Hand-over after the visit to the robot-arm builder

The customer builds arms for heavy six-axis robots and supplies a car maker that reopens prices every year. They need a servo motor for one arm axis, with holding brake and resolver: 20,000 a year. It's a middle-priced product. They pay for torque and reliability, not for looks, and expect the cost to keep falling.

**Duty**
- 3.1 kW at 3000 rpm (9.9 Nm continuous), 50 Nm for moments, 6000 rpm at most.
- With the power off, the brake holds 18 Nm at the shaft.

**Their cabinet**
- Inverter on 400 V mains, with a 600 V DC link: 9.3 A continuous, 40 A for moments.
- Brake supply 24 V, within 10%.
- Inputs for a resolver with four pole pairs and a KTY 84 temperature sensor.
- The harness ends in M23 plugs, six-pole for power and brake, twelve-pole for signals. Each must be able to leave straight ahead or up to 100° to either side.

**The arm**
- Mount on the register and bolt circle of IEC 60072 FF165: 130 mm, four M10 cap screws on 165 mm. Fitters drive them from behind with a long straight key.
- The reducer has a splined hub, DIN 5480 N 24 × 0.6 × 38. The shaft must end 58 mm in front of the flange face, with at least 32 mm of full teeth.
- Room behind the flange face: 270 mm long, with the connectors turned any way, and 175 mm wide. Connectors may reach 130 mm above the axis.
- The arm carries the motor, so 19 kg at most.

**Surroundings and service**
- Gear oil stands against the flange. Outside there is dust and water spray: IP65.
- Their workshop wants to change the resolver without disturbing the rotor.

The designer's answer:

**What the arm and the cabinet fix**

Power and speed give 3100 W / 314 rad/s = 9.9 Nm. The inverter sets the winding: 50 Nm from 40 A needs at least 1.25 Nm/A. The flange bolts set the body's shape. They stand on a radius of 82.5 mm, and a 16 mm screw head and its key must pass the whole motor from behind.

**A stator that is its own housing**

The usual body is a round stack in an aluminium jacket. Here the bolt path decides against it. The section has four flats, 153 mm across, eight lobes, and a valley at each corner 72.3 mm from the axis. Between the slots, which reach out to 62.2 mm, and that valley lie 10.1 mm of iron. Half a pole's flux gives 0.725 mWb / (10.1 × 69 mm × 0.97) = 1.1 T there. A 6 mm jacket would leave 4.1 mm and ask for 2.6 T, which steel can't carry, so slots and copper would have to shrink.

The painted stack therefore forms the middle of the body, between two cast shields. Four M8 × 160 tie screws run through every second lobe and engage 20 mm of thread in the front shield. At 50 Nm the joint must carry 50,000 / 73 = 685 N. Even 10 kN in each screw gives 4000 N of friction at 0.1.

Seven toothless sheets at each end leave a recess of 135 mm. The shields' tie bosses run 3 mm into it with 0.1 mm of play, which can shift the rotor by 0.05 mm in an air gap of 0.7. Four spring pins clock the shields and carry protective earth through the sheets.

**Torque from 40 amperes**

Twelve tooth coils face eight poles. A distributed winding would have long, crossing end turns; these stand 11.7 mm out of the slotted stack. The bore is 90 mm and the active length 69 mm. At 50 Nm the gap's shear is 50 / (2π × 0.045² × 0.069) = 57 kPa, and 11 kPa at rated torque.

Four coils of 31 turns in series, with an estimated 1.45 mWb a pole, give 4.44 × 200 Hz × 124 × 0.866 × 0.96 × 1.45 mWb = 133 V a phase at 3000 rpm. That is 3 × 133 / 314 = 1.27 Nm/A, so rated torque takes 7.8 A and the peak 39.4 A. Wire of 1.4 mm carries 5.1 A/mm² at rated torque. It fills 40% of the slot, since a 3 mm lane stays free for the winding needle. Separate teeth, wound outside, would hold more copper but add twelve joints to the iron.

**A rotor for 6000 rpm**

Arc magnets 3.5 mm thick are bonded to a core of 1 mm DC01 sheets, which is enough because its flux is steady. Twelve slots and eight poles cog 24 times a turn, or every 15°, so three rows of magnets are staggered by 5°. A glass and epoxy bandage holds them. At 6000 rpm the magnets load it with 0.41 kg × 628² × 0.042 m / 2π = 1.1 kN, or 56 MPa over its 0.28 × 69 mm. Wound glass holds several times that.

The shaft is 42CrMo4. Its weakest section in the torque's path is the spline's run-out, 22.5 mm across: 16 × 50,000 / (π × 22.5³) = 22 MPa.

**Keeping 0.3 mm at the brake**

A spring-applied brake accepts a wide supply range, but its friction disc usually slides on a toothed hub with play. I choose a permanent-magnet brake: a flat spring carries the armature without play and draws it clear of the poles. It releases only near its nominal voltage, so it must be bought to do so over the cabinet's whole 24 V within 10%. It is bought to hold 22 Nm.

Its gap is 0.3 mm, so the fixed bearing belongs beside it. From the rear bearing to the pole faces is 30 mm; a shaft 60 K warmer than its housing grows 0.02 mm over that length. From the front bearing it would be 112 mm and 0.08 mm, a quarter of the gap. So the 6204 behind is clamped by a retainer and a slotted nut, and the 6206 in front floats against a wave spring. A shim chosen by measurement sets the gap.

**Oil in front, spray outside**

A fluororubber lip seal, 30 × 47 × 7, faces the gear oil. Sealant closes the joints between stack and shields, O-rings the sensor cover and connectors, and a sponge gasket the lid.

**Leads that let the motor come apart**

Both connectors are bought M23 swivel elbows on top of the body. A moulded ring on the winding holds the coil links, one groove for each phase, and its collar keeps all leads off the brake's armature. Phases, brake, resolver and temperature sensor end in keyed plugs, so cover and shield come off without cutting a lead. The resolver sits at the shaft's tail, where one screw and three clamps hold it under the lid.

**Processes at 20,000 a year**

Shields, cover and lid are die-cast in A380. Milling them from solid would turn most of the metal into chips, and this volume pays for dies. In return the shapes need draft and even walls, about 4.5 mm, and stock only at fits and seats. The 138 slotted sheets a motor, 2.76 million a year, call for a progressive die in 0.5 mm M400-50A. Former and ring are moulded in PPS-GF40; slot liners and wedges are cut from polyester profile. The shaft is turned, hobbed, hardened at the nose and ground. Bearings, brake, resolver, magnets and connectors are bought.

**Order of assembly**

1. Bond and pin the stack, fit formers and liners, wind, add wedges and ring, impregnate.
2. Press the core onto the shaft, bond and band the magnets, and balance the rotor while its discs are still in reach. Then add brake hub and front bearing.
3. Screw the brake into the rear shield. Lower the shield over the standing shaft, gauge and choose the gap shim, then press the rear bearing on by its inner ring and lock it.
4. Lay shim and wave spring in the front shield, set the stator on it, guide the rotor in, and tighten the tie screws crosswise.
5. Fit lip seal, cover, resolver and connectors. Align the resolver and close the lid.

**Check against the brief**

- 9.9 Nm at 3000 rpm: current met, 7.8 of 9.3 A. Heating is to be tested; the polyester insulation limits the winding to about 130 °C.
- 50 Nm: missed with this winding, and to be tested with the next. It needs 39.4 of 40 A before any saturation, so there is almost no reserve: a loss of 1.5% uses it up, and at five times the rated torque the teeth will take more. Before release each coil needs more than its 31 turns, of thinner wire and worked out with saturated teeth, and the inverter must then weaken the field at a lower speed. If it trips at 6000 rpm, the motor charges the link to the winding's full voltage; what the link bears limits the turns, and is to be asked of the customer. The model still has 31 turns of 1.4 mm wire in each coil.
- 6000 rpm: to be tested. The winding then gives 651 V between phases at the crest, above the 600 V link, so the inverter must weaken the field from 5500 rpm at the latest.
- Brake: met cold by its rating, 22 Nm against 18. Hot it isn't shown: the magnet loses about 0.12% of its flux per kelvin, so 80 K more would leave 22 × 0.904² = 18 Nm. The purchase must name 22 Nm for the hot brake. Release at 24 V within 10%, hot and cold, is to be tested.
- Resolver and KTY 84 inputs, six-pole and twelve-pole M23 connectors: met.
- Cable exits: met for each connector alone, 122° and 158° for power, 135° each way for signals. A signal cable that runs straight ahead blocks the power cable's way to that side, and a signal plug as wide as its connector passes the back of the power elbow by only 1.2 mm when that elbow points to the other side. Question to the customer: does any harness need signals straight ahead and power to the blocked side at once? The 12 mm left above the connectors are too few to raise one clear of the other. If a harness needs this, the signal connector must rise by at least 28 mm, and the arm must leave it 144 mm above the axis.
- Mounting: met, 130 mm register and four 11 mm holes on 165 mm, with 1 mm beside a 16 mm head at the tightest place, its 18 mm seat in the flange.
- Spline: met, 35.9 mm of full teeth against 32, nose at 58 mm.
- Length: met, 228 mm, or 244 with the capped signal elbow turned back, of 270. Width: met, 155 of 175 mm. Connector height: met, 118 of 130 mm.
- Mass: met, about 16 of 19 kg.
- IP65 and oil: to be tested. The stack's cut edges rely on bonding varnish and paint.
- Resolver change: met, through the lid; its 56 mm rim passes between the turned clamps, which leave 56.4 mm.
- Cost: not costed. Three shims chosen to suit in each motor are the price of a brake hub without play, the small brake gap and the steady bearing preload, and the first place to look for savings.

design.py (build123d, millimetres) builds the pieces and their assembly, and ends with product, the parts list, where each made piece names the folder of its shop programs. Its other words: bodies: what moves as one, the first standing still; joins: how the copies of a body hold; joints: a tree, each at 0 in the pose drawn; holds_by: the pair that keeps a setting, or hand, or load; stops: copies that meet at the end of a range; cables: drawn only; order: each copy with the way it comes from, and how far; show: about six seconds of the product at work; stands: false if it is held, hung or bolted down; mounted: what a wall, door or bench holds; bends: pressed aside as the other moves; part_of: the larger machine; in_place: wound, tied or threaded where it sits; yearly: how many are made in a year; spec: the ratings, loads, sizes and flows of such a product; drives: what moves each axis. Part 1 of 3:

FILE: design.py
"""Servo motor for a robot axis: 155 mm flange, 3.1 kW, with holding brake and resolver.

Round pieces have the motor's axis as z, which runs from the flange face to the rear; y points to the connectors.
"""

import math
from functools import cache

from build123d import *


# Flange, IEC 60072 FF165: pilot 130 j6, four holes for M10
FLANGE, FLANGE_DIAGONAL, FLANGE_T, FLANGE_CORNER_R, FLANGE_ROOT_R = 155, 187, 12, 8, 2.5
PILOT_D, PILOT_H, BOLT_CIRCLE, BOLT_HOLE, BOLT_SEAT_D, BOLT_SEAT_Z = 130, 3.5, 165, 11, 18, 11.8
AXIS_HEIGHT = FLANGE / 2

# Body section: four flats, eight lobes, four valleys
LOBE_X, LOBE_Y, LOBE_R, FLANK_ANGLE, VALLEY_R = 31.5, 66, 10.5, 26, 12
BODY_HALF = LOBE_Y + LOBE_R
FRONT_L, STACK_L, REAR_L, COVER_L, LID_L = 35, 76, 80, 31, 6
REAR_Z = FRONT_L + STACK_L
COVER_Z = REAR_Z + REAR_L
LID_Z = COVER_Z + COVER_L

# Die castings
WALL, STOCK, CORE_DRAFT, BOSS_DRAFT, CAST_R = 4.5, 0.6, 1.2, 3, 1.5
FRONT_PARTING, FRONT_DRAFT, REAR_DRAFT, COVER_DRAFT = 5, 1.8, 1.45, 2.5
REAR_PROUD, COVER_INSET, LID_INSET = 0.1, 1.3, 2
PARTING_STEP, PARTING_BAND = 0.3, 2  # the band that each casting has along its parting line
FRONT_STUB, REAR_STUB = (-10, 10, 2.5), (18, 30, 3.5)  # left by the overflows on the top flat: from x, to x, length
LEAD_IN = 0.5
SPIGOT_D, SPIGOT_H, SPIGOT_PLAY, COVER_PLAY = 135, 3, 0.1, 0.06
TIE_L, TIE_SEAT, TIE_NOTCH_R, TIE_BOSS_R, TIE_THREAD = 160, 64, 7.5, 8, 23
TIE_SPOT, EARTH_SPOT, SPOT_STOCK = 14, 12, 0.4  # bare spot faces under the tie screws and the earth lug
# Two spring pins from each end bite on the cut edge of every sheet and overlap in the middle of the stack. Their ends are pressed
# into the shields, which they clock and bond to it
EARTH_PIN_D, EARTH_PIN_L, EARTH_PIN_WALL, EARTH_PIN_OUT, EARTH_PIN_AT, PIN_BOSS_D = 4, 50, 0.8, 7, (71.5, 14), 8  # ISO 8752
TAP_DRILL = {3: 2.5, 4: 3.3, 5: 4.2, 6: 5, 8: 6.8}
PITCH = {3: 0.5, 4: 0.7, 5: 0.8, 6: 1, 8: 1.25}
CLEARANCE = {3: 3.4, 4: 4.5, 5: 5.5, 6: 6.6, 8: 9}
M4_THREAD, M6_THREAD, CLAMP_THREAD, DRILL_POINT = 9, 13, 8, 140

# Front shield, from the flange face
FRONT_FLOOR, FRONT_RECESS, FRONT_RIB_Z, RIB_T, POCKET_WALL, POCKET_DEPTH = 6, 1, 17, 4, 3, 4.5
SEAL_D, SEAL_W, SEAL_SEAT, SHAFT_HOLE = 47, 7, 4.5, 36
FRONT_BEARING, FRONT_BEARING_Z, SPRING_SEAT, FRONT_BOSS_Z = (30, 62, 16), 10, 7.5, 28  # 6206

# Rear shield, from its front face
REAR_FLOOR, WELL_D, WELL_Z, BRAKE_SEAT, BRAKE_PILOT = 75, 100, 71, 54, 42
WINDING_ROOM, WINDING_ROOM_Z = 130.5, 19  # the tie bosses are bored true to the spigot, clear of coil former and connection ring
REAR_BEARING, REAR_BEARING_PROUD = (20, 47, 14), 0.2  # 6204; the retainer still clamps one that is 0.12 narrower
REAR_BEARING_SEAT = WELL_Z + REAR_BEARING_PROUD - REAR_BEARING[2]
RETAINER_D, RETAINER_BORE, RETAINER_T, RETAINER_R, BRAKE_SCREW_R = 71, 41, 2.5, 30, 40
COVER_RING, REBATE_D, REBATE_H = (WELL_D, 2), 105.4, 1.55  # O-ring round the cover's spigot
EARTH_AT, EARTH_Z, LEAD_HOLE_AT, LEAD_HOLE = (-20, 36), 62.5, (41, 0), 8  # the sensor's plug passes the lead hole
LUG_T, EARTH_WASHER, CLIP_Z, CLIP_RISE, BRAKE_SOCKET_AT = 0.8, (4.3, 9, 0.5), 40, 2.4, (15, 42)  # the socket's x and z on the top wall
POWER_PAD, POWER_PAD_R = (-31, 7.5, 43), 3  # from x, to x, length

# Sensor cover, from its front face, and lid
COVER_SEAT, COVER_NOTCH_R, COVER_SCREW_L, COVER_SPIGOT_H = 24.5, 5.8, 35, 4.5
RESOLVER_D, RESOLVER_SEAT, RESOLVER_RIM, RESOLVER_BOSS_Z, CLAMP_R = 52, 11, 56, 13, 32.5
CLAMP_D, CLAMP_FLAT, CLAMP_T, CLAMP_Z = 12, 4.3, 2.5, RESOLVER_BOSS_Z + 0.2  # the resolver's rim stands proud of the bosses
LID_RIM, LID_DISH_D, LID_FLOOR, LID_SCREW_R, LID_PAD_D, LID_BOSS_R = 2, 36, 3, 63.5, 7.5, 6.5
GASKET_T, GASKET_GAP = 3, 2  # squeezed by a third

# Connectors, M23 x 1: place of the pad, swivel angle, barrel, reach of body and of mouth
POWER = dict(x=-13.5, y=77, z=135, angle=14, barrel=27, body=19, mouth=38, swing=(-122, 158))
SIGNAL = dict(x=16, y=75.5, z=207.5, angle=27, barrel=25.5, body=17, mouth=34.5, swing=(-135, 135))
PLUG_BASE, PLUG_CENTRES = 28, 22.6
PLUG_AXIS, PLUG_BASE_T, PLUG_COLLAR, PLUG_BORE, PLUG_THREAD, PLUG_BAND = 27, 3.5, 10, 15, 23, 12
PLUG_OPENING, PLUG_OPENING_DEPTH, PLUG_THREAD_DEPTH, GROMMET_L = 16, 14, 5.5, 5
SLEEVED_D, LEAD_D, BRAKE_LEAD_D, SIGNAL_D, SENSOR_LEAD_D, BUNDLE = 2, 2.2, 1.3, 1, 1.5, 0.8  # BUNDLE: the leads' spacing as a share of their pins'
CAP_D, CAP_RIM_D, CAP_RIM_L, CAP_L, CAP_RIBS = 25.5, 27.5, 4.5, 20.5, 28

# Keyed, latching plugs inside the motor: rows and columns of contacts, their pitch, and the socket's wall, floor and height
PHASE_PLUG = dict(rows=2, columns=2, pitch=4.2, wall=1, floor=4, height=10, grip=5)
PAIR_PLUG = dict(rows=1, columns=2, pitch=2, wall=0.7, floor=2.5, height=7, grip=3)
RESOLVER_PLUG = {**PAIR_PLUG, "rows": 2, "columns": 3}
RESOLVER_SOCKET_AT, SENSOR_SOCKET_AT = (16, 42), (29, 38)  # on the cover's floor

# Stator
SHEET, END_SHEETS, SLOTS, BORE, TOOTH_W, SLOT_TOP, SLOT_MOUTH, SLOT_R = 0.5, 7, 12, 90, 13, 46.5, 3, 0.5
SLOT_FLOOR, SLOT_DEEP = 61.1, 62.2  # along the tooth, and along the slot
ACTIVE_Z, ACTIVE_L = FRONT_L + END_SHEETS * SHEET, STACK_L - 2 * END_SHEETS * SHEET
TIE_PUNCH = 8.5  # friction between the clamped faces carries the torque, not the screws' shanks
LINER_T, LINER_R, LINER_OVER, LINER_MOUTH = 0.5, 0.4, 3, 3.2  # its lips lie under the tooth tips
WEDGE_T, WEDGE_W, WEDGE_FIN, WEDGE_OVER = 0.8, 10, 1.5, 11  # it laps each lip by 3.4, and its fin parts the two phases of a slot
FORMER_D, FORMER_T, FORMER_H, FORMER_WALL, CROWN_H, CROWN_R = 129, 2.5, 15, 1.8, 5, 2
# With 1.45 mWb a pole when warm, 31 turns of 1.4 wire give 133 V a phase at 3000 rpm, 1.27 Nm/A. They lie in five nested layers on the
# tooth's flank, and leave a lane of 3 down the whole slot for the winder's 2.6 needle
COIL_FROM, WIRE_D, LAYER_RISE = 47.8, 1.5, 1.3  # the wire over its enamel
COIL_LAYERS = ((0, 8), (0.5, 8), (0, 8), (3.5, 5), (6, 2))  # where each begins, in wires from COIL_FROM, and its turns
SENSOR, SENSOR_R, STAR_SLEEVE, STAR_ANGLE = (3, 10, 3), 57, (5, 11, 3.6), 50

# Connection ring on the rear former: a groove for each phase, and a collar between all leads and the brake's armature
RING_FLOOR, RING_H, GROOVE_RADII, LINK_GROOVE, TAIL_ANGLE, RING_DRAFT = 1.8, 5.6, (61.8, 58.1, 54.4), 2.3, 4, 0.6  # U, V, W
GUARD_BORE, GUARD_H, RING_PEGS, PEG_W, PEG_H = 102.6, 17.5, (45, 135, 255), 5, 3
PHASE_SEAT, SENSOR_SEAT, SENSOR_SEAT_H = 53.4, 65.3, 11.5  # the faces for the two sockets, from the axis
FIRST_TEETH = (60, 90, 120)  # of U, V and W

# Rotor
POLES, ROWS, ROW_SKEW, MAGNET_T, MAGNET_ARC, BANDAGE_T = 8, 3, 5, 3.5, 38, 0.3
CORE_D, CORE_BORE, CORE_SHEET, CORE_HOLE, CORE_HOLE_R, DISC_D, DISC_T = 81, 38, 1, 13, 29, 86, 3

# Shaft, with a spline DIN 5480 W 24 x 0.6 x 38 that slides into the reducer's hub N 24 x 0.6 x 38
SHAFT_TIP, SPLINE_L, SPLINE_SIZE, SPLINE_MODULE, SPLINE_TEETH = -58, 39, 24, 0.6, 38
SPLINE_ANGLE, SPLINE_SHIFT, SPLINE_DEDENDUM, SPLINE_PLAY = 30, 0.45, 0.6, 0.02  # shift and dedendum in modules; the play is 0.1 degree
SPLINE_D, SPLINE_ROOT = SPLINE_SIZE - 0.2 * SPLINE_MODULE, SPLINE_MODULE * (SPLINE_TEETH + 2 * SPLINE_SHIFT - 2 * SPLINE_DEDENDUM)
SPLINE_TOOTH = SPLINE_MODULE * (math.pi / 2 + 2 * SPLINE_SHIFT * math.tan(math.radians(SPLINE_ANGLE))) - SPLINE_PLAY  # on the pitch circle
RUN_OUT = 5  # the grooves run out into the full shank by one shallow cove, not each by itself
CENTRE_DEPTH, TAIL_CENTRE_D = 4.2, 8.1  # centres for hobbing and grinding; the tail's is DIN 332 D M5, with its cone outside the thread
SEAL_LAND_Z, SEAL_LAND_END, SEAL_LAND_D = -5, 8, 29.95  # the bearing passes over it without scoring
COLLAR_D, COLLAR_L, PRESS, BEARING_PRESS, SLIP = 42, 4, 0.05, 0.01, 0.01  # the core's seat is knurled as well, and drawn smooth
HUB_BORE, HUB_L, HUB_PRESS, KEY, KEY_DEPTH = 28, 25, 0.03, (8, 7, 18), 4  # the brake's hub is pressed against its shoulder; DIN 6885 A
CIRCLIP, GROOVE_W = (26.6, 1.5), 1.6  # DIN 471; the shim before it holds it against the groove's rear flank
NUT_W, WASHER_T, TAB_W, TAB_IN, NUT_SLOT = 6, 1, 4, 1.5, 2  # KM4 and MB4
TAIL_D, TAIL_Z, TAIL_END = 16, 194, 215.5

# Brake, from its pole faces; it is bought to hold 22 Nm, and to release at 24 V within 10%, cold or hot
BRAKE_D, BRAKE_L, BRAKE_GAP, ARMATURE_T, LEAF_T, HUB_FLANGE_T = 100, 27.2, 0.3, 5, 0.8, 4.7
POLE_Z, RIVET_R, BRAKE_COIL, BRAKE_COIL_Z = REAR_Z + BRAKE_SEAT - BRAKE_L, 36, (62, 89, 10.5), 1.5  # the coil has 820 turns of 0.4 wire
BRAKE_MAGNET = (70, 92, 2)  # NdFeB N35SH, magnetised along the axis
SHIM_T = 0.5  # DIN 988: the middle size of the three shims, each of which is chosen to suit (see the order of assembly)
BRAKE_SHIM, GAP_SHIM, SPRING_SHIM = (28, 40), (20, 28), (50, 62)
HUB_Z = POLE_Z - BRAKE_GAP - ARMATURE_T - LEAF_T - HUB_FLANGE_T

# Resolver, size 21
RESOLVER_L, RESOLVER_BORE, RESOLVER_GAP, END_WASHER_D, END_WASHER_T = 22, 33, 0.4, 20, 2

# Labels: middle across and along the motor, and size
LABEL_T, RATING_LABEL, SHAFT_LABEL, HEAT_LABEL = 0.1, (2, 67, 38, 26), (-2, 19.5, 19), (21, 150.5, 28)


def turned(point, degrees):
    c, s = math.cos(math.radians(degrees)), math.sin(math.radians(degrees))
    return point[0] * c - point[1] * s, point[0] * s + point[1] * c


def ring(point, count, start=0):
    return [turned(point, start + 360 * k / count) for k in range(count)]


def slope(length, degrees):
    return length * math.tan(math.radians(degrees))


TIES, COVER_SCREWS = ring((LOBE_X, LOBE_Y), 4), ring((-LOBE_X, LOBE_Y), 4)
BOLTS = ring((BOLT_CIRCLE / 2, 0), 4, 45)
RETAINER_SCREWS, BRAKE_SCREWS, CLAMP_SCREWS = ring((RETAINER_R, 0), 3, 30), ring((BRAKE_SCREW_R, 0), 3, 90), ring((CLAMP_R, 0), 3, 30)
REAR_PINS, FRONT_PINS = ring(EARTH_PIN_AT, 2), ring(EARTH_PIN_AT, 2, 90)
LID_SCREWS, PLUG_SCREWS = ring((LID_SCREW_R, 0), 4, 45), ring((PLUG_CENTRES / 2, PLUG_CENTRES / 2), 4)


def half_section(points, radius=0, corners=()):
    """The (r, z) outline of a round body, with the listed corners rounded."""
    with BuildSketch() as section:
        Polygon(*points, align=None)
        if corners:
            fillet([v for v in section.vertices() if any(math.dist((v.X, v.Y), points[k]) < 1e-5 for k in corners)], radius)
    return Plane.XZ * section.sketch


def tube(inside, outside, z0, z1):
    return half_section([(inside / 2, z0), (outside / 2, z0), (outside / 2, z1), (inside / 2, z1)])


def drafted(sketch, z0, z1, angle, radius=0):
    """The sketch at z0, drawn to z1 and narrowing on its way; its far edge has the radius."""
    way = Vector(0, 0, math.copysign(1, z1 - z0))
    with BuildPart() as body:
        extrude(Pos(0, 0, z0) * sketch, amount=abs(z1 - z0), dir=way)
        draft(body.faces().filter_by(Axis.Z, reverse=True), Plane((0, 0, z0), z_dir=way), angle)
        if radius:
            fillet(body.faces().sort_by(Axis((0, 0, 0), way))[-1].edges(), radius)
    return body.part


def pin(d, z0, z1, angle=BOSS_DRAFT):
    """A boss or core pin, d across at z0, narrowing to z1."""
    with BuildPart() as body:
        revolve(half_section([(0, z0), (d / 2, z0), (d / 2 - slope(abs(z1 - z0), angle), z1), (0, z1)]), Axis.Z)
    return body.part


def drill_depth(size, thread):
    return thread + 2.5 * PITCH[size]


def tapped(size, thread, face, way):
    """A blind tapped hole that enters at z = face and runs along way (1 or -1)."""
    r, depth = TAP_DRILL[size] / 2, drill_depth(size, thread)
    points = [(0, -1), (size / 2, -1), (size / 2, thread), (r, thread), (r, depth), (0, depth + slope(r, 90 - DRILL_POINT / 2))]
    with BuildPart() as hole:
        revolve(half_section([(x, face + way * z) for x, z in points]), Axis.Z)
    return hole.part


def pin_hole(face, way):
    """A shield's hole for an earth pin."""
    r, depth = EARTH_PIN_D / 2, EARTH_PIN_OUT + 1
    with BuildPart() as hole:
        revolve(half_section([(x, face + way * z) for x, z in ((0, -1), (r, -1), (r, depth), (0, depth + slope(r, 90 - DRILL_POINT / 2)))]), Axis.Z)
    return hole.part


def pin_boss(root, mouth, angle):
    return pin(PIN_BOSS_D + 2 * slope(abs(mouth - root), angle), root, mouth, angle)


def outline_corners(inset=0.0):
    """Lobe, valley, lobe, and so on round the body."""
    c, s = turned((1, 0), FLANK_ANGLE)
    side, flat = LOBE_X * c + LOBE_Y * s + LOBE_R - inset, BODY_HALF - inset
    corner, valley = (side - flat * s) / c, side / (c + s)
    return [turned(p, 90 * k) for k in range(4) for p in ((flat, corner), (valley, valley), (corner, flat))]


@cache
def outline(inset=0.0):
    """The body's section, drawn in by inset."""
    with BuildSketch() as section:
        Polygon(*outline_corners(inset), align=None)
        fillet(section.vertices().sort_by_distance((0, 0, 0))[4:], LOBE_R - inset)
        fillet(section.vertices().sort_by_distance((0, 0, 0))[:4], VALLEY_R + inset)
    return section.sketch


def sharp(sketch):
    """The corners of a sketch at which its edges don't run on smoothly."""
    def ways(v):
        return [e.tangent_at(t) for e in sketch.edges() for t in (0, 1) if (e @ t - Vector(v)).length < 1e-4]
    return [v for v in sketch.vertices() if abs(ways(v)[0].dot(ways(v)[1])) < 0.999]


@cache
def shield_room():
    """A shield's hollow at its mouth, with a boss for each tie screw."""
    with BuildSketch() as room:
        add(outline(WALL))
        with Locations(*TIES):
            Circle(TIE_BOSS_R, mode=Mode.SUBTRACT)
        fillet(sharp(room), 3)
    return room.sketch


def spigot_lugs():
    """The tie bosses run on past a shield's face, where they are turned to the stack's recess."""
    with BuildSketch() as lugs:
        with Locations(*TIES):
            Circle(TIE_BOSS_R)
        Circle(SPIGOT_D / 2 + STOCK, mode=Mode.INTERSECT)
    return lugs.sketch


def spigot_cut(face, way):
    r = (SPIGOT_D - SPIGOT_PLAY) / 2
    points = [(r, 0), (FLANGE, 0), (FLANGE, 5), (55, 5), (55, SPIGOT_H), (r - LEAD_IN, SPIGOT_H), (r, SPIGOT_H - LEAD_IN)]
    return half_section([(x, face + way * z) for x, z in points])


def notch(radius, side):
    """The room for a screw's head in the lobe right (side 1) or left (-1) of the top flat: one wall square to the flat, one to the flank."""
    root = (-radius, -radius * math.tan(math.radians(45 + FLANK_ANGLE / 2)))
    reach = turned((45, 0), FLANK_ANGLE)
    points = [root, (root[0] + reach[0], root[1] + reach[1]), (root[0] + reach[0], 30), (-radius, 30)]
    with BuildSketch() as room:
        Polygon(*[(side * (LOBE_X + x), LOBE_Y + y) for x, y in points][::side], align=None)
        fillet(room.vertices().sort_by(Axis.Y)[0], radius)
    return room.sketch


# ---------------------------------------------------------------- housing

@cache
def front_casting():
    mouth, nose = FRONT_L + STOCK, -PILOT_H - STOCK
    with BuildSketch() as flange:
        Rectangle(FLANGE, FLANGE)
        Circle(FLANGE_DIAGONAL / 2, mode=Mode.INTERSECT)
        fillet(flange.vertices(), FLANGE_CORNER_R)
    with BuildSketch() as flange_face:
        offset(flange.sketch, -PARTING_STEP)
    # Pockets in the flange face thin the metal in the corners and under the bosses
    with BuildSketch() as pocket:
        add(plan(0, FLANGE / 2 - WALL, 0, FLANGE / 2 - WALL))
        Circle(FLANGE_DIAGONAL / 2 - WALL, mode=Mode.INTERSECT)
        add(outline(POCKET_WALL), mode=Mode.SUBTRACT)
        add(plan(LOBE_X - 7.5, LOBE_X + 14, LOBE_Y - 3.5, FLANGE / 2 - WALL, 2.5))
        with Locations(BOLTS[0]):
            Circle(BOLT_SEAT_D / 2 + 0.5, mode=Mode.SUBTRACT)
        offset(amount=-1.5)
        offset(amount=1.5)
    with BuildPart() as shield:
        add(drafted(outline(BODY_HALF - FLANGE / 2 - 0.05), FRONT_PARTING, mouth, FRONT_DRAFT))
        revolve(tube(0, 2 * FLANGE, FRONT_PARTING, FLANGE_T), Axis.Z)
        fillet(shield.faces().filter_by(Plane.XY).sort_by(Axis.Z)[-2].inner_wires()[0].edges(), FLANGE_ROOT_R)
        add(drafted(flange.sketch, FRONT_PARTING, mouth + 1, FRONT_DRAFT), mode=Mode.INTERSECT)
        add(drafted(flange_face.sketch, FRONT_PARTING, -STOCK, BOSS_DRAFT))
        add(top_pad(FRONT_STUB, FLANGE / 2 + PARTING_STEP, FRONT_PARTING, FRONT_DRAFT, 1.5))
        add(pin(PILOT_D + 2 * STOCK + 0.3, -STOCK, nose))
        rim, hub = PILOT_D / 2 - WALL, SEAL_D / 2 + WALL
        revolve(half_section([(hub, nose), (rim, nose), (rim - 0.5, FRONT_RECESS), (hub + 0.5, FRONT_RECESS)], CAST_R, (2, 3)), Axis.Z, mode=Mode.SUBTRACT)
        add(drafted(shield_room(), mouth, FRONT_FLOOR, 1.8, 1.2), mode=Mode.SUBTRACT)
        extrude(Pos(0, 0, mouth) * spigot_lugs(), amount=SPIGOT_H)
        with Locations(*FRONT_PINS):
            add(pin_boss(FRONT_FLOOR - 1, mouth, FRONT_DRAFT))
        # Bearing boss and its eight ribs
        boss = FRONT_BEARING[1] / 2 + WALL
        revolve(half_section([(0, FRONT_FLOOR - 1), (boss + 4, FRONT_FLOOR - 1), (boss + 4, FRONT_FLOOR), (boss + 0.8, FRONT_FLOOR), (boss, FRONT_BOSS_Z), (0, FRONT_BOSS_Z)], CAST_R, (3, 4)), Axis.Z)
        for length, angle in ((2 * BODY_HALF - WALL, 0), (2 * BODY_HALF - WALL, 90), (SPIGOT_D + WALL, 45), (SPIGOT_D + WALL, 135)):
            add(drafted(rib(length, angle), FRONT_FLOOR - 1, FRONT_RIB_Z, BOSS_DRAFT))
        seal, bore, seat = SEAL_D / 2 - STOCK, SHAFT_HOLE / 2 - STOCK, FRONT_BEARING[1] / 2 - STOCK
        revolve(half_section([(0, nose), (seal + 0.2, nose), (seal - 0.25, SEAL_SEAT - STOCK), (bore, SEAL_SEAT - STOCK), (bore - 0.1, FRONT_PARTING), (bore + 0.1, SPRING_SEAT + STOCK),
                              (seat - 0.45, SPRING_SEAT + STOCK), (seat + 0.3, FRONT_BOSS_Z), (0, FRONT_BOSS_Z)], 0.8, (2, 6)), Axis.Z, mode=Mode.SUBTRACT)
        with Locations(*BOLTS):
            waist, top = BOLT_HOLE / 2 - 0.9, BOLT_HOLE / 2 - 0.4
            with BuildPart(mode=Mode.PRIVATE) as cored:
                revolve(half_section([(0, -1), (top, -1), (waist, FRONT_PARTING), (top, FLANGE_T + 1), (0, FLANGE_T + 1)]), Axis.Z)
            add(cored.part, mode=Mode.SUBTRACT)
        with Locations(*TIES):
            add(pin(6.5, mouth, FRONT_FLOOR + 1.5, 1.6), mode=Mode.SUBTRACT)
        with PolarLocations(0, 4):
            add(drafted(pocket.sketch, -STOCK, POCKET_DEPTH, BOSS_DRAFT), mode=Mode.SUBTRACT)
        for (x, y), height in (((8, 0), FLANGE_T), ((5, 4.5), 9), ((-5, 4.5), 10.5)):
            with Locations(*ring((LOBE_X + x, LOBE_Y + y), 4)):
                add(pin(4.2, POCKET_DEPTH, height, 4), mode=Mode.SUBTRACT)
        with Locations(*FRONT_PINS):
            add(pin(5, -STOCK, FLANGE_T - 2, 4), mode=Mode.SUBTRACT)
    return shield.part


def rib(length, angle, middle=0):
    with BuildSketch() as plan:
        with Locations(turned((middle, 0), angle)):
            Rectangle(length, RIB_T, rotation=angle)
    return plan.sketch


def make_front_shield():
    pilot, seal, seat = PILOT_D / 2, SEAL_D / 2, FRONT_BEARING[1] / 2
    with BuildPart() as shield:
        add(front_casting())
        revolve(half_section([(0, -6), (FLANGE, -6), (FLANGE, 0), (pilot, 0), (pilot, LEAD_IN - PILOT_H), (pilot - LEAD_IN, -PILOT_H),
                              (seal + LEAD_IN, -PILOT_H), (seal, LEAD_IN - PILOT_H), (seal, SEAL_SEAT), (SHAFT_HOLE / 2, SEAL_SEAT), (SHAFT_HOLE / 2, SPRING_SEAT),
                              (seat, SPRING_SEAT), (seat, FRONT_BOSS_Z - 1), (seat + 1, FRONT_BOSS_Z), (0, FRONT_BOSS_Z)]), Axis.Z, mode=Mode.SUBTRACT)
        revolve(spigot_cut(FRONT_L, 1), Axis.Z, mode=Mode.SUBTRACT)
        with Locations(*BOLTS):
            Cylinder(BOLT_HOLE / 2, 2 * FLANGE_T, align=(Align.CENTER, Align.CENTER, Align.MIN), mode=Mode.SUBTRACT)
            add(pin(BOLT_SEAT_D, BOLT_SEAT_Z, FRONT_L, 0), mode=Mode.SUBTRACT)
        with Locations(*TIES):
            add(tapped(8, TIE_THREAD, FRONT_L, -1), mode=Mode.SUBTRACT)
        with Locations(*FRONT_PINS):
            add(pin_hole(FRONT_L, -1), mode=Mode.SUBTRACT)
    return shield.part


def plan(x0, x1, y0, y1, radius=0):
    with BuildSketch() as sketch:
        with Locations(((x0 + x1) / 2, (y0 + y1) / 2)):
            RectangleRounded(x1 - x0, y1 - y0, radius) if radius else Rectangle(x1 - x0, y1 - y0)
    return sketch.sketch


def top_pad(size, height, start, angle, radius):
    """A low pad on a casting's top flat, from the parting line at start; its far corners have the radius."""
    with BuildPart() as pad:
        add(drafted(plan(*size[:2], BODY_HALF - 3, height), start, max(start, 0) + size[2], angle))
        fillet(pad.faces().sort_by(Axis.Z)[-1].edges().filter_by(Axis.Y), radius)
    return pad.part


def pad_plane(plug, start):
    """The seat of a connector on the casting that begins at start."""
    return Plane((plug["x"], plug["y"], plug["z"] - start), x_dir=(1, 0, 0), z_dir=(0, 1, 0))


@cache
def rear_casting():
    mouth, back, plateau = -STOCK, REAR_L + STOCK, WELL_Z - WALL
    with BuildPart() as room:
        add(drafted(shield_room(), mouth, REAR_FLOOR, CORE_DRAFT, 1.2))
        # The floor steps forward round the bearing, and carries the brake on three bosses
        well, boss = WELL_D / 2 + WALL, REAR_BEARING[1] / 2 + WALL
        revolve(half_section([(0, REAR_L), (well + 7, REAR_L), (well + 1, REAR_FLOOR - 1), (well + 0.5, plateau), (boss + 0.7, plateau), (boss, BRAKE_SEAT - STOCK), (0, BRAKE_SEAT - STOCK)],
                             CAST_R, (2, 3, 4)), Axis.Z, mode=Mode.SUBTRACT)
        with Locations(*BRAKE_SCREWS):
            add(pin(13, WELL_Z, BRAKE_SEAT - STOCK), mode=Mode.SUBTRACT)
        with PolarLocations(0, 3, 90):
            add(drafted(rib(14, 0, boss + 4), WELL_Z, BRAKE_SEAT + 2, BOSS_DRAFT), mode=Mode.SUBTRACT)
        with Locations(*RETAINER_SCREWS):
            add(pin(9, WELL_Z, BRAKE_SEAT + 2), mode=Mode.SUBTRACT)
        with PolarLocations(0, 4):
            add(drafted(notch(TIE_NOTCH_R + WALL, 1), REAR_L, TIE_SEAT - WALL, 2), mode=Mode.SUBTRACT)
            add(drafted(notch(7.5, -1), REAR_L, REAR_L - 21, 2), mode=Mode.SUBTRACT)
        # Ribs for the connector's screws, and a boss for the earth lug
        for side in (-1, 1):
            x = POWER["x"] + side * PLUG_CENTRES / 2
            add(drafted(plan(x - 4.5, x + 4.5, POWER["y"] - 10.5, FLANGE, 4), REAR_L, 7, CORE_DRAFT), mode=Mode.SUBTRACT)
        with Locations(EARTH_AT):
            add(pin(10, WELL_Z, EARTH_Z - SPOT_STOCK), mode=Mode.SUBTRACT)
        with Locations(*REAR_PINS):
            add(pin_boss(REAR_L, mouth - 1, CORE_DRAFT), mode=Mode.SUBTRACT)
    with BuildPart() as shield:
        add(drafted(outline(-REAR_PROUD), mouth, back, REAR_DRAFT))
        add(drafted(outline(-REAR_PROUD - PARTING_STEP), mouth, PARTING_BAND, REAR_DRAFT))
        add(top_pad(REAR_STUB, BODY_HALF + REAR_PROUD + PARTING_STEP, mouth, REAR_DRAFT, 1.2))
        add(top_pad(POWER_PAD, POWER["y"] + 2 * STOCK, mouth, 1, POWER_PAD_R))
        add(room.part, mode=Mode.SUBTRACT)
        extrude(Pos(0, 0, mouth) * spigot_lugs(), amount=-SPIGOT_H)
        with PolarLocations(0, 4):
            add(drafted(notch(TIE_NOTCH_R + 0.3, 1), back, TIE_SEAT + SPOT_STOCK, 2.5), mode=Mode.SUBTRACT)
        pilot, seat, well = BRAKE_PILOT / 2 - STOCK, REAR_BEARING[1] / 2 - STOCK, WELL_D / 2 - STOCK
        revolve(half_section([(0, BRAKE_SEAT - STOCK), (pilot - 0.2, BRAKE_SEAT - STOCK), (pilot + 0.1, REAR_BEARING_SEAT + STOCK), (seat - 0.4, REAR_BEARING_SEAT + STOCK), (seat + 0.25, WELL_Z + STOCK),
                              (well - 0.3, WELL_Z + STOCK), (well + 0.2, back), (0, back)], 0.8, (3, 5)), Axis.Z, mode=Mode.SUBTRACT)
        with Locations(*TIES):
            add(pin(8.4, mouth, TIE_SEAT / 2 - 2, 1.8), mode=Mode.SUBTRACT)
            add(pin(8.4, TIE_SEAT + SPOT_STOCK, TIE_SEAT / 2 + 2, 1.8), mode=Mode.SUBTRACT)
        with Locations(*COVER_SCREWS):
            add(pin(4.6, back, REAR_L - 14, 2.5), mode=Mode.SUBTRACT)
        with Locations(*BRAKE_SCREWS):
            add(pin(5, WELL_Z + STOCK, BRAKE_SEAT + 2, 2.5), mode=Mode.SUBTRACT)
    return shield.part


def plug_seat(plug, start):
    """What is milled and drilled away for a connector."""
    with BuildPart() as cut:
        with Locations(pad_plane(plug, start)):
            Box(80, 80, 4, align=(Align.CENTER, Align.CENTER, Align.MIN))
            Cylinder(PLUG_OPENING / 2, PLUG_OPENING_DEPTH, align=(Align.CENTER, Align.CENTER, Align.MAX))
            with Locations(*PLUG_SCREWS):
                add(tapped(3, PLUG_THREAD_DEPTH, 0, -1))
    return cut.part


def make_rear_shield():
    pilot, seat, well = BRAKE_PILOT / 2, REAR_BEARING[1] / 2, WELL_D / 2
    with BuildPart() as shield:
        add(rear_casting())
        revolve(spigot_cut(0, -1), Axis.Z, mode=Mode.SUBTRACT)
        revolve(tube(0, WINDING_ROOM, -SPIGOT_H, WINDING_ROOM_Z), Axis.Z, mode=Mode.SUBTRACT)
        revolve(half_section([(0, BRAKE_SEAT - 2), (48, BRAKE_SEAT - 2), (48, BRAKE_SEAT), (pilot + LEAD_IN, BRAKE_SEAT), (pilot, BRAKE_SEAT + LEAD_IN), (pilot, REAR_BEARING_SEAT), (seat, REAR_BEARING_SEAT),
                              (seat, WELL_Z - LEAD_IN), (seat + LEAD_IN, WELL_Z), (well, WELL_Z), (well, REAR_L - REBATE_H - 0.3), (well + 0.3, REAR_L - REBATE_H),
                              (REBATE_D / 2, REAR_L - REBATE_H), (REBATE_D / 2, REAR_L), (FLANGE, REAR_L), (FLANGE, REAR_L + 2), (0, REAR_L + 2)]), Axis.Z, mode=Mode.SUBTRACT)
        with Locations(*TIES):
            add(pin(CLEARANCE[8], 0, TIE_SEAT, 0), mode=Mode.SUBTRACT)
            add(pin(TIE_SPOT, TIE_SEAT, REAR_L, 0), mode=Mode.SUBTRACT)
        with Locations(*REAR_PINS):
            add(pin_hole(0, 1), mode=Mode.SUBTRACT)
        with Locations(*BRAKE_SCREWS):
            add(pin(CLEARANCE[5], BRAKE_SEAT, WELL_Z, 0), mode=Mode.SUBTRACT)
        with Locations(LEAD_HOLE_AT):
            add(pin(LEAD_HOLE, WELL_Z - WALL - 1, WELL_Z, 0), mode=Mode.SUBTRACT)
        with Locations(*COVER_SCREWS):
            add(tapped(6, M6_THREAD, REAR_L, -1), mode=Mode.SUBTRACT)
        with Locations(*RETAINER_SCREWS):
            add(tapped(4, M4_THREAD, WELL_Z, -1), mode=Mode.SUBTRACT)
        with Locations(EARTH_AT):
            add(pin(4, EARTH_Z, WELL_Z, 0), mode=Mode.SUBTRACT)
            add(pin(EARTH_SPOT, EARTH_Z - 1, EARTH_Z, 0), mode=Mode.SUBTRACT)
        add(plug_seat(POWER, REAR_Z), mode=Mode.SUBTRACT)
    return shield.part


@cache
def cover_room():
    """The cover's hollow at its mouth, round the screw notches, the lid's bosses and the ribs for the connector's screws."""
    with BuildSketch() as room:
        add(outline(LID_INSET + WALL + 0.7))
        with Locations(*COVER_SCREWS):
            Circle(COVER_NOTCH_R + 3.2, mode=Mode.SUBTRACT)
        with Locations(*LID_SCREWS):
            Circle(LID_BOSS_R, mode=Mode.SUBTRACT)
        with Locations((SIGNAL["x"], SIGNAL["y"] - 5)):
            with GridLocations(PLUG_CENTRES, 0, 2, 1):
                Circle(3.5, mode=Mode.SUBTRACT)
        offset(amount=-2.5)
        offset(amount=2.5)
    return room.sketch


@cache
def cover_casting():
    face, mouth = -STOCK, COVER_L + STOCK
    with BuildPart() as cover:
        add(drafted(outline(COVER_INSET), face, mouth, COVER_DRAFT))
        add(drafted(outline(COVER_INSET - PARTING_STEP), face, PARTING_BAND, COVER_DRAFT))
        add(drafted(plan(SIGNAL["x"] - PLUG_BASE / 2 - 1, SIGNAL["x"] + PLUG_BASE / 2 + 1, BODY_HALF - 4, SIGNAL["y"] + STOCK + 0.4), face, mouth, 1))
        add(drafted(cover_room(), mouth, WALL, 1.5, 1), mode=Mode.SUBTRACT)
        with PolarLocations(0, 4):
            add(drafted(notch(COVER_NOTCH_R + 0.2, -1), mouth, COVER_SEAT, BOSS_DRAFT), mode=Mode.SUBTRACT)
        spigot, boss = WELL_D / 2, RESOLVER_RIM / 2 + 3
        revolve(half_section([(spigot - 3.5, face), (spigot + STOCK + 0.15, face), (spigot + STOCK - 0.1, -COVER_SPIGOT_H - STOCK), (spigot - 3.1, -COVER_SPIGOT_H - STOCK)]), Axis.Z)
        revolve(half_section([(0, 1), (boss + 4, 1), (boss + 4, WALL), (boss + 0.5, WALL), (boss, RESOLVER_BOSS_Z + STOCK), (0, RESOLVER_BOSS_Z + STOCK)], CAST_R, (3,)), Axis.Z)
        with Locations(*CLAMP_SCREWS):
            add(pin(9, 1, RESOLVER_BOSS_Z + STOCK))
        add(pin(RESOLVER_D - 0.6, RESOLVER_BOSS_Z + STOCK, face, 2.6), mode=Mode.SUBTRACT)
        with Locations(*COVER_SCREWS):
            add(pin(6.2, COVER_SEAT, face, 2), mode=Mode.SUBTRACT)
        with Locations(*LID_SCREWS):
            add(pin(3, mouth, COVER_L - M4_THREAD - 1, 2), mode=Mode.SUBTRACT)
        with Locations(*ring((LID_SCREW_R + 0.5, 0), 4, 45)):
            add(pin(8, face, COVER_L / 2 + 1.5), mode=Mode.SUBTRACT)
    return cover.part


def make_sensor_cover():
    spigot, bore, rim = (WELL_D - COVER_PLAY) / 2, RESOLVER_D / 2, RESOLVER_RIM / 2 + 0.2
    with BuildPart() as cover:
        add(cover_casting())
        revolve(half_section([(0, -6), (FLANGE, -6), (FLANGE, 0), (spigot, 0), (spigot, LEAD_IN - COVER_SPIGOT_H), (spigot - LEAD_IN, -COVER_SPIGOT_H), (bore, -COVER_SPIGOT_H),
                              (bore, RESOLVER_SEAT - 0.3), (bore + 0.3, RESOLVER_SEAT), (rim, RESOLVER_SEAT), (rim, RESOLVER_BOSS_Z), (40, RESOLVER_BOSS_Z), (40, COVER_L),
                              (FLANGE, COVER_L), (FLANGE, COVER_L + 2), (0, COVER_L + 2)]), Axis.Z, mode=Mode.SUBTRACT)
        with Locations(*COVER_SCREWS):
            add(pin(CLEARANCE[6], 0, COVER_SEAT, 0), mode=Mode.SUBTRACT)
        with Locations(LEAD_HOLE_AT):
            add(pin(LEAD_HOLE, -1, WALL + 1, 0), mode=Mode.SUBTRACT)
        with Locations(*LID_SCREWS):
            add(tapped(4, M4_THREAD, COVER_L, -1), mode=Mode.SUBTRACT)
        with Locations(*CLAMP_SCREWS):
            add(tapped(3, CLAMP_THREAD, RESOLVER_BOSS_Z, -1), mode=Mode.SUBTRACT)
        add(plug_seat(SIGNAL, COVER_Z), mode=Mode.SUBTRACT)
    return cover.part


@cache
def lid_recess():
    """The gasket's room. A pad round each screw bears on the cover, outside the gasket."""
    with BuildSketch() as recess:
        add(outline(LID_INSET + LID_RIM))
        with PolarLocations(LID_SCREW_R + 5, 4, 45):
            SlotCenterToCenter(10, LID_PAD_D, mode=Mode.SUBTRACT)
        offset(amount=-1.5)
        offset(amount=1.5)
    return recess.sketch


def make_lid():
    with BuildPart() as lid:
        add(drafted(outline(LID_INSET), 0, LID_L, BOSS_DRAFT, 1.2))
        add(drafted(lid_recess(), 0, GASKET_GAP, BOSS_DRAFT, 0.6), mode=Mode.SUBTRACT)
        dish, floor = LID_DISH_D / 2, LID_L - LID_FLOOR
        revolve(half_section([(0, 0), (dish, 0), (dish - 3, floor), (0, floor)], CAST_R, (2,)), Axis.Z, mode=Mode.SUBTRACT)
        with Locations(*[(x, y, LID_L) for x, y in LID_SCREWS]):
            CounterSinkHole(CLEARANCE[4] / 2, 4.5, LID_L, 90)
    return lid.part


# ---------------------------------------------------------------- connectors: z up from the pad, the mouth toward +y

def along_barrel(sketch, y=0):
    """Lays a sketch across the barrel at y."""
    return Plane((0, y, PLUG_AXIS), x_dir=(1, 0, 0), z_dir=(0, -1, 0)) * sketch


def barrel_section(points):
    """The (r, y) outline of a round body on the barrel's axis."""
    with BuildSketch(Plane.XY.offset(PLUG_AXIS)) as section:
        Polygon(*points, align=None)
    return section.sketch


BARREL = Axis((0, 0, PLUG_AXIS), (0, 1, 0))


def neck(play, bore):
    """The elbow's neck in the base, with the ring that keeps it there"""
    r = 9 + play
    return half_section([(bore / 2, 3.5 - play), (r, 3.5 - play), (r, 5 - play), (r + 0.7, 5 - play), (r + 0.7, 6.5), (r, 6.5), (r, PLUG_COLLAR), (bore / 2, PLUG_COLLAR)])


def swivel_stop(first, last, play):
    """The neck's lug, or with play the track in which it runs"""
    with BuildPart() as stop:
        revolve(Rot(0, 0, 80 + first) * tube(17, 20.4 + 2 * play, PLUG_COLLAR - 1.5 - play, PLUG_COLLAR), Axis.Z, 20 + last - first)
    return stop.part


def make_plug_base(plug):
    with BuildPart() as base:
        with BuildSketch():
            RectangleRounded(PLUG_BASE, PLUG_BASE, 2.8)
            with Locations(*PLUG_SCREWS):
                Circle(1.6, mode=Mode.SUBTRACT)
        extrude(amount=PLUG_BASE_T)
        revolve(tube(0, 22, PLUG_BASE_T, PLUG_COLLAR), Axis.Z)
        revolve(neck(0.05, 0), Axis.Z, mode=Mode.SUBTRACT)
        revolve(tube(0, PLUG_BORE, 0, PLUG_COLLAR), Axis.Z, mode=Mode.SUBTRACT)
        add(swivel_stop(*plug["swing"], 0.05), mode=Mode.SUBTRACT)
        revolve(tube(17.8, 22, 0, 1.15), Axis.Z, mode=Mode.SUBTRACT)
    return base.part


def make_plug_elbow(plug):
    r, front = plug["barrel"] / 2, plug["body"]
    top, tail = PLUG_AXIS + r + 0.3, r + 2
    with BuildSketch() as section:
        Circle(r)
        Rectangle(PLUG_BAND, r + 0.3, align=(Align.CENTER, Align.MIN))
    with BuildSketch() as flutes:
        with Locations(*[turned((0, r + 2.75), side * a) for side in (-1, 1) for a in (40, 56, 72)]):
            Circle(3)
    with BuildPart() as elbow:
        extrude(along_barrel(section.sketch, front), amount=front + tail)
        with BuildSketch():
            Rectangle(2 * tail, front, align=(Align.CENTER, Align.MIN))
            Ellipse(r + 0.2, tail)
        extrude(amount=top + 1, mode=Mode.INTERSECT)
        revolve(tube(0, 2 * r - 1, PLUG_COLLAR, PLUG_AXIS), Axis.Z)
        revolve(neck(0, PLUG_BORE), Axis.Z)
        add(swivel_stop(0, 0, 0))
        extrude(along_barrel(flutes.sketch, front - 2), amount=front + 2, mode=Mode.SUBTRACT)
        # The rear cover's seam, where the flutes end
        with BuildSketch(mode=Mode.PRIVATE) as seam:
            Rectangle(2 * tail, tail, align=(Align.CENTER, Align.MIN))
            Circle(r - 0.6, mode=Mode.SUBTRACT)
            Rectangle(PLUG_BAND, 2 * tail, mode=Mode.SUBTRACT)
        extrude(along_barrel(seam.sketch, -3.9), amount=0.6, mode=Mode.SUBTRACT)
        # Rings round the swivel axis, arrow at the key, and the rear cover's screw with its six-lobed socket
        with BuildSketch(Plane.XY.offset(top)):
            with Locations((0, -0.5)):
                Circle(5.6)
                Circle(4.9, mode=Mode.SUBTRACT)
            with Locations((0, 1.8)):
                Rectangle(PLUG_BAND, 6, align=(Align.CENTER, Align.MIN), mode=Mode.SUBTRACT)
                Rectangle(PLUG_BAND + 1, 0.5)
            with Locations((0, -1.2)):
                Circle(2.6)
                Circle(2.1, mode=Mode.SUBTRACT)
            with Locations((0, front - 4)):
                RegularPolygon(2, 3, rotation=90)
            with Locations((0, 4.2 - tail)):
                Circle(3.1)
                Circle(2.6, mode=Mode.SUBTRACT)
        extrude(amount=-0.4, mode=Mode.SUBTRACT)
        with BuildSketch(Plane.XY.offset(top)):
            with Locations((0, 4.2 - tail)):
                Circle(1.5)
                with PolarLocations(1.65, 6):
                    Circle(0.58, mode=Mode.SUBTRACT)
        extrude(amount=-1.5, mode=Mode.SUBTRACT)
        revolve(tube(0, PLUG_BORE, PLUG_COLLAR, PLUG_AXIS + PLUG_BORE / 2), Axis.Z, mode=Mode.SUBTRACT)
        revolve(barrel_section([(0, 0), (9.5, 0), (9.5, front), (0, front)]), BARREL, mode=Mode.SUBTRACT)
    return elbow.part


def make_plug_shell(plug):
    """Thread M23 x 1, with the flats of a quick lock."""
    r, back, mouth = PLUG_THREAD / 2, plug["body"], plug["mouth"]
    crests = [p for k in range(9) for p in ((r - 0.55, back + 4.5 + k), (r, back + 4.9 + k), (r, back + 5.1 + k))]
    with BuildPart() as shell:
        revolve(barrel_section([(9.5, back), (plug["barrel"] / 2 - 0.4, back), (plug["barrel"] / 2 - 0.4, back + 0.6), (r, back + 0.6), (r, back + 3.2), (r - 0.55, back + 3.2), *crests,
                                (r - 0.55, back + 13.5), (r - 0.55, mouth - 0.3), (r - 0.85, mouth), (10.1, mouth), (10.1, back + 2), (9.5, back + 2)]), BARREL)
        with BuildSketch(mode=Mode.PRIVATE) as flats:
            with PolarLocations(r + 0.5, 4, 45):
                Rectangle(2, 8)
        extrude(along_barrel(flats.sketch, mouth), amount=mouth - back - 3.2, mode=Mode.SUBTRACT)
    return shell.part


POWER_PINS = [(0, 0), *ring((0, 5.8), 5)]
SIGNAL_PINS = [*ring((0, 2.4), 3), *ring((0, 6.2), 9)]


def contacts(kind):
    """Where the leads enter an inner plug, column by column."""
    return [((i - (kind["columns"] - 1) / 2) * kind["pitch"], (j - (kind["rows"] - 1) / 2) * kind["pitch"]) for i in range(kind["columns"]) for j in range(kind["rows"])]


def plug_size(kind):
    rim = 0.4 if kind["pitch"] > 4 else 2
    return kind["columns"] * kind["pitch"] + rim, kind["rows"] * kind["pitch"] + rim


def socket_size(kind):
    return [size + 2 * kind["wall"] for size in plug_size(kind)]


def keyed(kind, play=0.0):
    """A plug's section, with one corner cut off as its key."""
    with BuildSketch() as section:
        Rectangle(*[size + 2 * play for size in plug_size(kind)])
        chamfer(section.vertices().sort_by(Axis((0, 0, 0), (1, 1, 0)))[0], kind["pitch"] / 2)
    return section.sketch


def make_socket(kind):
    """Its latch and contacts are left undrawn"""
    with BuildPart() as socket:
        Box(*socket_size(kind), kind["height"], align=(Align.CENTER, Align.CENTER, Align.MIN))
        extrude(Pos(0, 0, kind["floor"]) * keyed(kind, 0.05), amount=kind["height"], mode=Mode.SUBTRACT)
    return socket.part


def make_inner_plug(kind):
    """It has its socket's origin."""
    with BuildPart() as plug:
        extrude(Pos(0, 0, kind["floor"]) * keyed(kind), amount=kind["height"] + kind["grip"] - kind["floor"])
        chamfer(plug.faces().sort_by(Axis.Z)[0].edges(), 0.4)
    return plug.part


# Pin, hole in the grommet and diameter of each lead; U, V and W stand straight over their plug, earth and brake pass behind it
PHASE_SOCKET_Z = ACTIVE_Z + ACTIVE_L + FORMER_H + RING_H + socket_size(PHASE_PLUG)[1] / 2
PHASE_CONTACTS = [contacts(PHASE_PLUG)[k] for k in (2, 3, 1)]
POWER_LEADS = [*[(POWER_PINS[k], (x, y + POWER["z"] - PHASE_SOCKET_Z), LEAD_D) for k, (x, y) in zip((5, 4, 3), PHASE_CONTACTS)],
               (POWER_PINS[1], (2.2, -5.8), LEAD_D), (POWER_PINS[0], (-0.8, -6.2), BRAKE_LEAD_D), (POWER_PINS[2], (-3, -5.6), BRAKE_LEAD_D)]
SIGNAL_LEADS = [((x, y), turned((BUNDLE * x, -BUNDLE * y), SIGNAL["angle"]), SIGNAL_D) for x, y in SIGNAL_PINS[3:11]]


def make_grommet(leads):
    """It grips each lead, so that a swivel twists them in the elbow only"""
    with BuildPart() as grommet:
        with BuildSketch():
            Circle(PLUG_OPENING / 2 + 0.2)
            for _, hole, d in leads:
                with Locations(hole):
                    Circle(d / 2, mode=Mode.SUBTRACT)
        extrude(amount=-GROMMET_L)
    return grommet.part


def make_lead_bush():
    """Its head lies on the wall at z = 0, and its shank stands out of the far side"""
    r, bore, length = LEAD_HOLE / 2 + 0.15, SENSOR_LEAD_D + 0.3, WALL + 1.5
    with BuildPart() as bush:
        revolve(half_section([(bore, -length), (r - LEAD_IN, -length), (r, LEAD_IN - length), (r, 0), (r + 0.7, 0), (r + 0.7, 1), (bore, 1)]), Axis.Z)
    return bush.part

def make_lead_clip():
    """The temperature sensor's leads are pressed in through its slit, and slide in it along the wall"""
    with BuildPart() as clip:
        with BuildSketch(Plane.XZ):
            Rectangle(10, 1, align=(Align.CENTER, Align.MIN))
            Rectangle(6, 2 * CLIP_RISE, align=(Align.CENTER, Align.MIN))
            with Locations((0, CLIP_RISE)):
                SlotOverall(2 * SENSOR_LEAD_D + 0.9, SENSOR_LEAD_D + 0.5, mode=Mode.SUBTRACT)
                Rectangle(SENSOR_LEAD_D - 0.3, CLIP_RISE, align=(Align.CENTER, Align.MIN), mode=Mode.SUBTRACT)
        extrude(amount=4, both=True)
    return clip.part


def make_plug_insert(plug, pins, d):
    back, mouth = plug["body"] + 2, plug["mouth"] - 0.1
    with BuildSketch() as holes:
        with Locations(*pins):
            Circle(d / 2)
    with BuildPart() as insert:
        revolve(barrel_section([(0, back), (10.1, back), (10.1, mouth), (9.1, mouth), (9.1, back + 6), (0, back + 6)]), BARREL)
        extrude(along_barrel(holes.sketch, mouth), amount=mouth - back, mode=Mode.SUBTRACT)
    return insert.part


def make_contact(plug, d):
    """A crimp pin; z runs from its barrel's end to its tip."""
    length = plug["mouth"] - plug["body"] + 1
    with BuildPart() as contact:
        revolve(half_section([(0, 0), (d / 2 + 0.6, 0), (d / 2 + 0.6, 5), (d / 2, 5), (d / 2, length - d / 3), (d / 6, length), (0, length)]), Axis.Z)
    return contact.part


def make_cap():
    back, r, rim = SIGNAL["body"] + 0.6, CAP_D / 2, CAP_RIM_D / 2
    front = back + CAP_L
    with BuildSketch() as flutes:
        with PolarLocations(rim + 0.1, CAP_RIBS):
            Circle(0.9)
    with BuildPart() as cap:
        revolve(barrel_section([(PLUG_THREAD / 2, back), (r, back), (r, front - CAP_RIM_L), (rim, front - CAP_RIM_L), (rim, front - 0.6), (rim - 0.6, front), (9.2, front), (9.2, front - 0.3), (8.6, front - 0.3), (8.6, front),
                                (5.6, front), (5.6, front - 0.3), (5, front - 0.3), (5, front), (0, front), (0, SIGNAL["mouth"]), (PLUG_THREAD / 2, SIGNAL["mouth"])]), BARREL)
        extrude(along_barrel(flutes.sketch, front), amount=CAP_RIM_L, mode=Mode.SUBTRACT)
    return cap.part


# ---------------------------------------------------------------- stator

HALF_PITCH = 180 / SLOTS


def flank(along_slot, off=0):
    """The point of a slot's side, off from the tooth, that lies so far out along the slot."""
    c, s = turned((1, 0), HALF_PITCH)
    return turned(((along_slot - (TOOTH_W / 2 + off) * s) / c, -TOOTH_W / 2 - off), HALF_PITCH)


def slot_wall(off=0):
    """A slot along x, off from the iron: from under one tooth tip round its floor to under the other."""
    c, s = turned((1, 0), HALF_PITCH)
    knee = turned((SLOT_FLOOR - off, ((SLOT_FLOOR - off) * c - SLOT_DEEP + off) / s), HALF_PITCH)
    side = [flank(SLOT_TOP + off, off), turned((SLOT_FLOOR - off, -TOOTH_W / 2 - off), HALF_PITCH), knee]
    return [*[(x, -y) for x, y in side], *side[::-1]]


def slot_corners():
    mouth = [(BORE / 2 - 2, SLOT_MOUTH / 2), (SLOT_TOP, SLOT_MOUTH / 2)]
    return [*[(x, -y) for x, y in mouth], *slot_wall(), *mouth[::-1]]


@cache
def slot():
    with BuildSketch() as section:
        Polygon(*slot_corners(), align=None)
        fillet([v for v in section.vertices() if abs(v.Y) > SLOT_MOUTH], SLOT_R)
    return section.sketch


@cache
def make_stator_lamination():
    with BuildPart() as sheet:
        with BuildSketch():
            add(outline())
            Circle(BORE / 2, mode=Mode.SUBTRACT)
            with PolarLocations(0, SLOTS, HALF_PITCH):
                add(slot(), mode=Mode.SUBTRACT)
            with Locations(*TIES):
                Circle(TIE_PUNCH / 2, mode=Mode.SUBTRACT)
            with Locations(*REAR_PINS, *FRONT_PINS):
                Circle(EARTH_PIN_D / 2, mode=Mode.SUBTRACT)
        extrude(amount=SHEET)
    return sheet.part


@cache
def make_end_lamination():
    """Toothless; seven of them at each end of the stack make the seat of a shield's spigot."""
    with BuildPart() as sheet:
        with BuildSketch():
            add(outline())
            Circle(SPIGOT_D / 2, mode=Mode.SUBTRACT)
            with Locations(*TIES):
                Circle(TIE_PUNCH / 2, mode=Mode.SUBTRACT)
            with Locations(*REAR_PINS, *FRONT_PINS):
                Circle(EARTH_PIN_D / 2, mode=Mode.SUBTRACT)
        extrude(amount=SHEET)
    return sheet.part


def make_earth_pin():
    """4.5 across when free; drawn as it sits, a little into its holes."""
    r, bore = EARTH_PIN_D / 2 + 0.02, EARTH_PIN_D / 2 - EARTH_PIN_WALL
    with BuildPart() as spring_pin:
        revolve(half_section([(bore, 0), (r - 0.3, 0), (r, 0.8), (r, EARTH_PIN_L - 0.8), (r - 0.3, EARTH_PIN_L), (bore, EARTH_PIN_L)]), Axis.Z, 350)
    return spring_pin.part


@cache
def make_coil_former():
    r, cheek = FORMER_D / 2, COIL_FROM - 0.4
    # Each tooth has a crown with round edges for the wire, cored from the back
    with BuildPart() as crown:
        add(drafted(plan(cheek - 0.8, r - 1, 0.1 - TOOTH_W / 2, TOOTH_W / 2 - 0.1), FORMER_T, CROWN_H, 1))
        fillet(crown.faces().sort_by(Axis.Z)[-1].edges().filter_by(Axis.X), CROWN_R)
    with BuildPart() as former:
        with BuildSketch():
            Circle(r)
            Circle(BORE / 2 + 0.2, mode=Mode.SUBTRACT)
            with PolarLocations(0, SLOTS, HALF_PITCH):
                add(slot(), mode=Mode.SUBTRACT)
        extrude(amount=FORMER_T)
        lean = slope(FORMER_H - FORMER_T, 1)
        revolve(half_section([(r - FORMER_WALL, FORMER_T), (r, FORMER_T), (r - lean, FORMER_H), (r - FORMER_WALL + lean, FORMER_H)]), Axis.Z)
        with PolarLocations(0, SLOTS):
            add(drafted(plan(cheek - FORMER_WALL, cheek, -TOOTH_W / 2, TOOTH_W / 2, 0.5), FORMER_T, FORMER_H - 4, 1))
            add(crown.part)
            add(drafted(plan(cheek + 1, SLOT_FLOOR - 0.5, -4, 4, 1), 0, CROWN_H - 2.2, 3, 0.8), mode=Mode.SUBTRACT)
        # Notches for the connection ring's pegs, and one for the sensor's leads
        for angle in (0, *RING_PEGS):
            add(drafted(Rot(0, 0, angle) * plan(r - 3, r + 1, -PEG_W / 2 - 0.1, PEG_W / 2 + 0.1), FORMER_H, FORMER_H - PEG_H - 0.3, BOSS_DRAFT), mode=Mode.SUBTRACT)
    return former.part


@cache
def make_connection_ring():
    """z = 0 lies on the former's rim."""
    r, bore, half, lean = FORMER_D / 2, GUARD_BORE / 2, LINK_GROOVE / 2, slope(GUARD_H, RING_DRAFT)
    guard, wall_lean = GROOVE_RADII[-1] - half, slope(RING_H - RING_FLOOR, 1)
    grooves = [p for g in GROOVE_RADII for p in ((g + half + wall_lean, RING_H), (g + half, RING_FLOOR), (g - half, RING_FLOOR), (g - half - wall_lean, RING_H))]
    with BuildPart() as carrier:
        revolve(half_section([(bore, 0), (r, 0), (r - wall_lean, RING_H), *grooves[:-1], (guard - lean, GUARD_H), (bore + lean + LEAD_IN, GUARD_H), (bore + lean, GUARD_H - LEAD_IN)]), Axis.Z)
        # Both ends of each coil come up through a window in the groove of its phase
        for first, g in zip(FIRST_TEETH, GROOVE_RADII):
            with BuildPart(mode=Mode.PRIVATE) as window:
                revolve(Rot(0, 0, -2.5 * TAIL_ANGLE) * tube(2 * (g - half), 2 * (g + half), 0, RING_FLOOR), Axis.Z, 5 * TAIL_ANGLE)
            with PolarLocations(0, 4, first):
                add(window.part, mode=Mode.SUBTRACT)
        # Two ribs carry the phase socket; a tab carries the sensor's socket and screens it from the grooves
        for x in (POWER["x"] - 4, POWER["x"] + 4):
            add(drafted(plan(x - 1, x + 1, math.sqrt((bore + 1) ** 2 - x * x), PHASE_SEAT), 0, GUARD_H - 1, RING_DRAFT))
        add(drafted(plan(GROOVE_RADII[0] + half + 0.2, SENSOR_SEAT, -4.5, 4.5), 0, SENSOR_SEAT_H, RING_DRAFT))
        for angle in RING_PEGS:
            add(drafted(Rot(0, 0, angle) * plan(r - FORMER_WALL, r - 0.1, -PEG_W / 2, PEG_W / 2), 0, -PEG_H, BOSS_DRAFT))
    return carrier.part


LINER_L, WEDGE_L = ACTIVE_L + 2 * LINER_OVER, ACTIVE_L + 2 * WEDGE_OVER


@cache
def make_slot_liner():
    outside, inside = [[(SLOT_TOP + off, -LINER_MOUTH / 2), *slot_wall(off), (SLOT_TOP + off, LINER_MOUTH / 2)] for off in (0, LINER_T)]
    with BuildPart() as liner:
        with BuildSketch() as section:
            Polygon(*outside, *inside[::-1], align=None)
            for corners, radius in ((outside[1:-1], LINER_R + LINER_T), (inside[1:-1], LINER_R)):
                fillet([v for v in section.vertices() if any(math.dist((v.X, v.Y), p) < 1e-5 for p in corners)], radius)
        extrude(amount=LINER_L)
    return liner.part


@cache
def make_slot_wedge():
    """Pushed in after winding: its head shuts the slot behind the liner's lips, its fin goes into the needle's lane."""
    head = SLOT_TOP + LINER_T
    with BuildPart() as wedge:
        with BuildSketch() as section:
            add(plan(head, head + WEDGE_T, -WEDGE_W / 2, WEDGE_W / 2))
            add(plan(head, SLOT_DEEP - LINER_T - 0.1, -WEDGE_FIN / 2, WEDGE_FIN / 2))
            fillet(section.vertices(), 0.3)
        extrude(amount=WEDGE_L)
    return wedge.part


def coil_layer(k):
    """From where to where a layer lies along the tooth, and how high it stands on it."""
    first, turns = COIL_LAYERS[k]
    return COIL_FROM + first * WIRE_D, COIL_FROM + (first + turns) * WIRE_D, WIRE_D + k * LAYER_RISE


@cache
def make_coil():
    """Round the tooth that points along x; z = 0 is the stack's middle."""
    width, length, bend = TOOTH_W + 2 * LINER_T + 0.1, ACTIVE_L + 2 * CROWN_H, CROWN_R + 0.2
    with BuildPart() as coil:
        for k in range(len(COIL_LAYERS)):
            start, end, build = coil_layer(k)
            with BuildPart() as layer:
                with BuildSketch(Plane.YZ.offset(start)):
                    RectangleRounded(width + 2 * build, length + 2 * build, bend + build)
                extrude(amount=end - start)
                chamfer(layer.faces().filter_by(Plane.YZ).edges(), 0.45)
        with BuildSketch(Plane.YZ):
            RectangleRounded(width, length, bend)
        extrude(amount=FORMER_D, mode=Mode.SUBTRACT)
    return coil.part


def coil_crest(k):
    """Depth of a layer's crest at the rear."""
    return ACTIVE_Z + ACTIVE_L + CROWN_H + coil_layer(k)[2]


def make_sleeve(size):
    with BuildPart() as sleeve:
        Box(*size, align=(Align.CENTER, Align.CENTER, Align.MIN))
        fillet(sleeve.edges().filter_by(Axis.Y), 0.8)
    return sleeve.part


def make_earth_lug():
    """DIN 46234 4-2.5"""
    with BuildPart() as lug:
        with BuildSketch():
            Circle(4)
            Rectangle(4.5, 12, align=(Align.CENTER, Align.MAX))
            Circle(2.15, mode=Mode.SUBTRACT)
        extrude(amount=LUG_T)
        with BuildSketch(Plane.XZ.offset(7)):
            with Locations((0, 2)):
                Circle(2)
        extrude(amount=5)
    return lug.part


# ---------------------------------------------------------------- rotor

CORE_FROM, CORE_TO = ACTIVE_Z - DISC_T, ACTIVE_Z + ACTIVE_L + DISC_T
REAR_BEARING_Z = REAR_Z + REAR_BEARING_SEAT
WASHER_Z = REAR_BEARING_Z + REAR_BEARING[2]
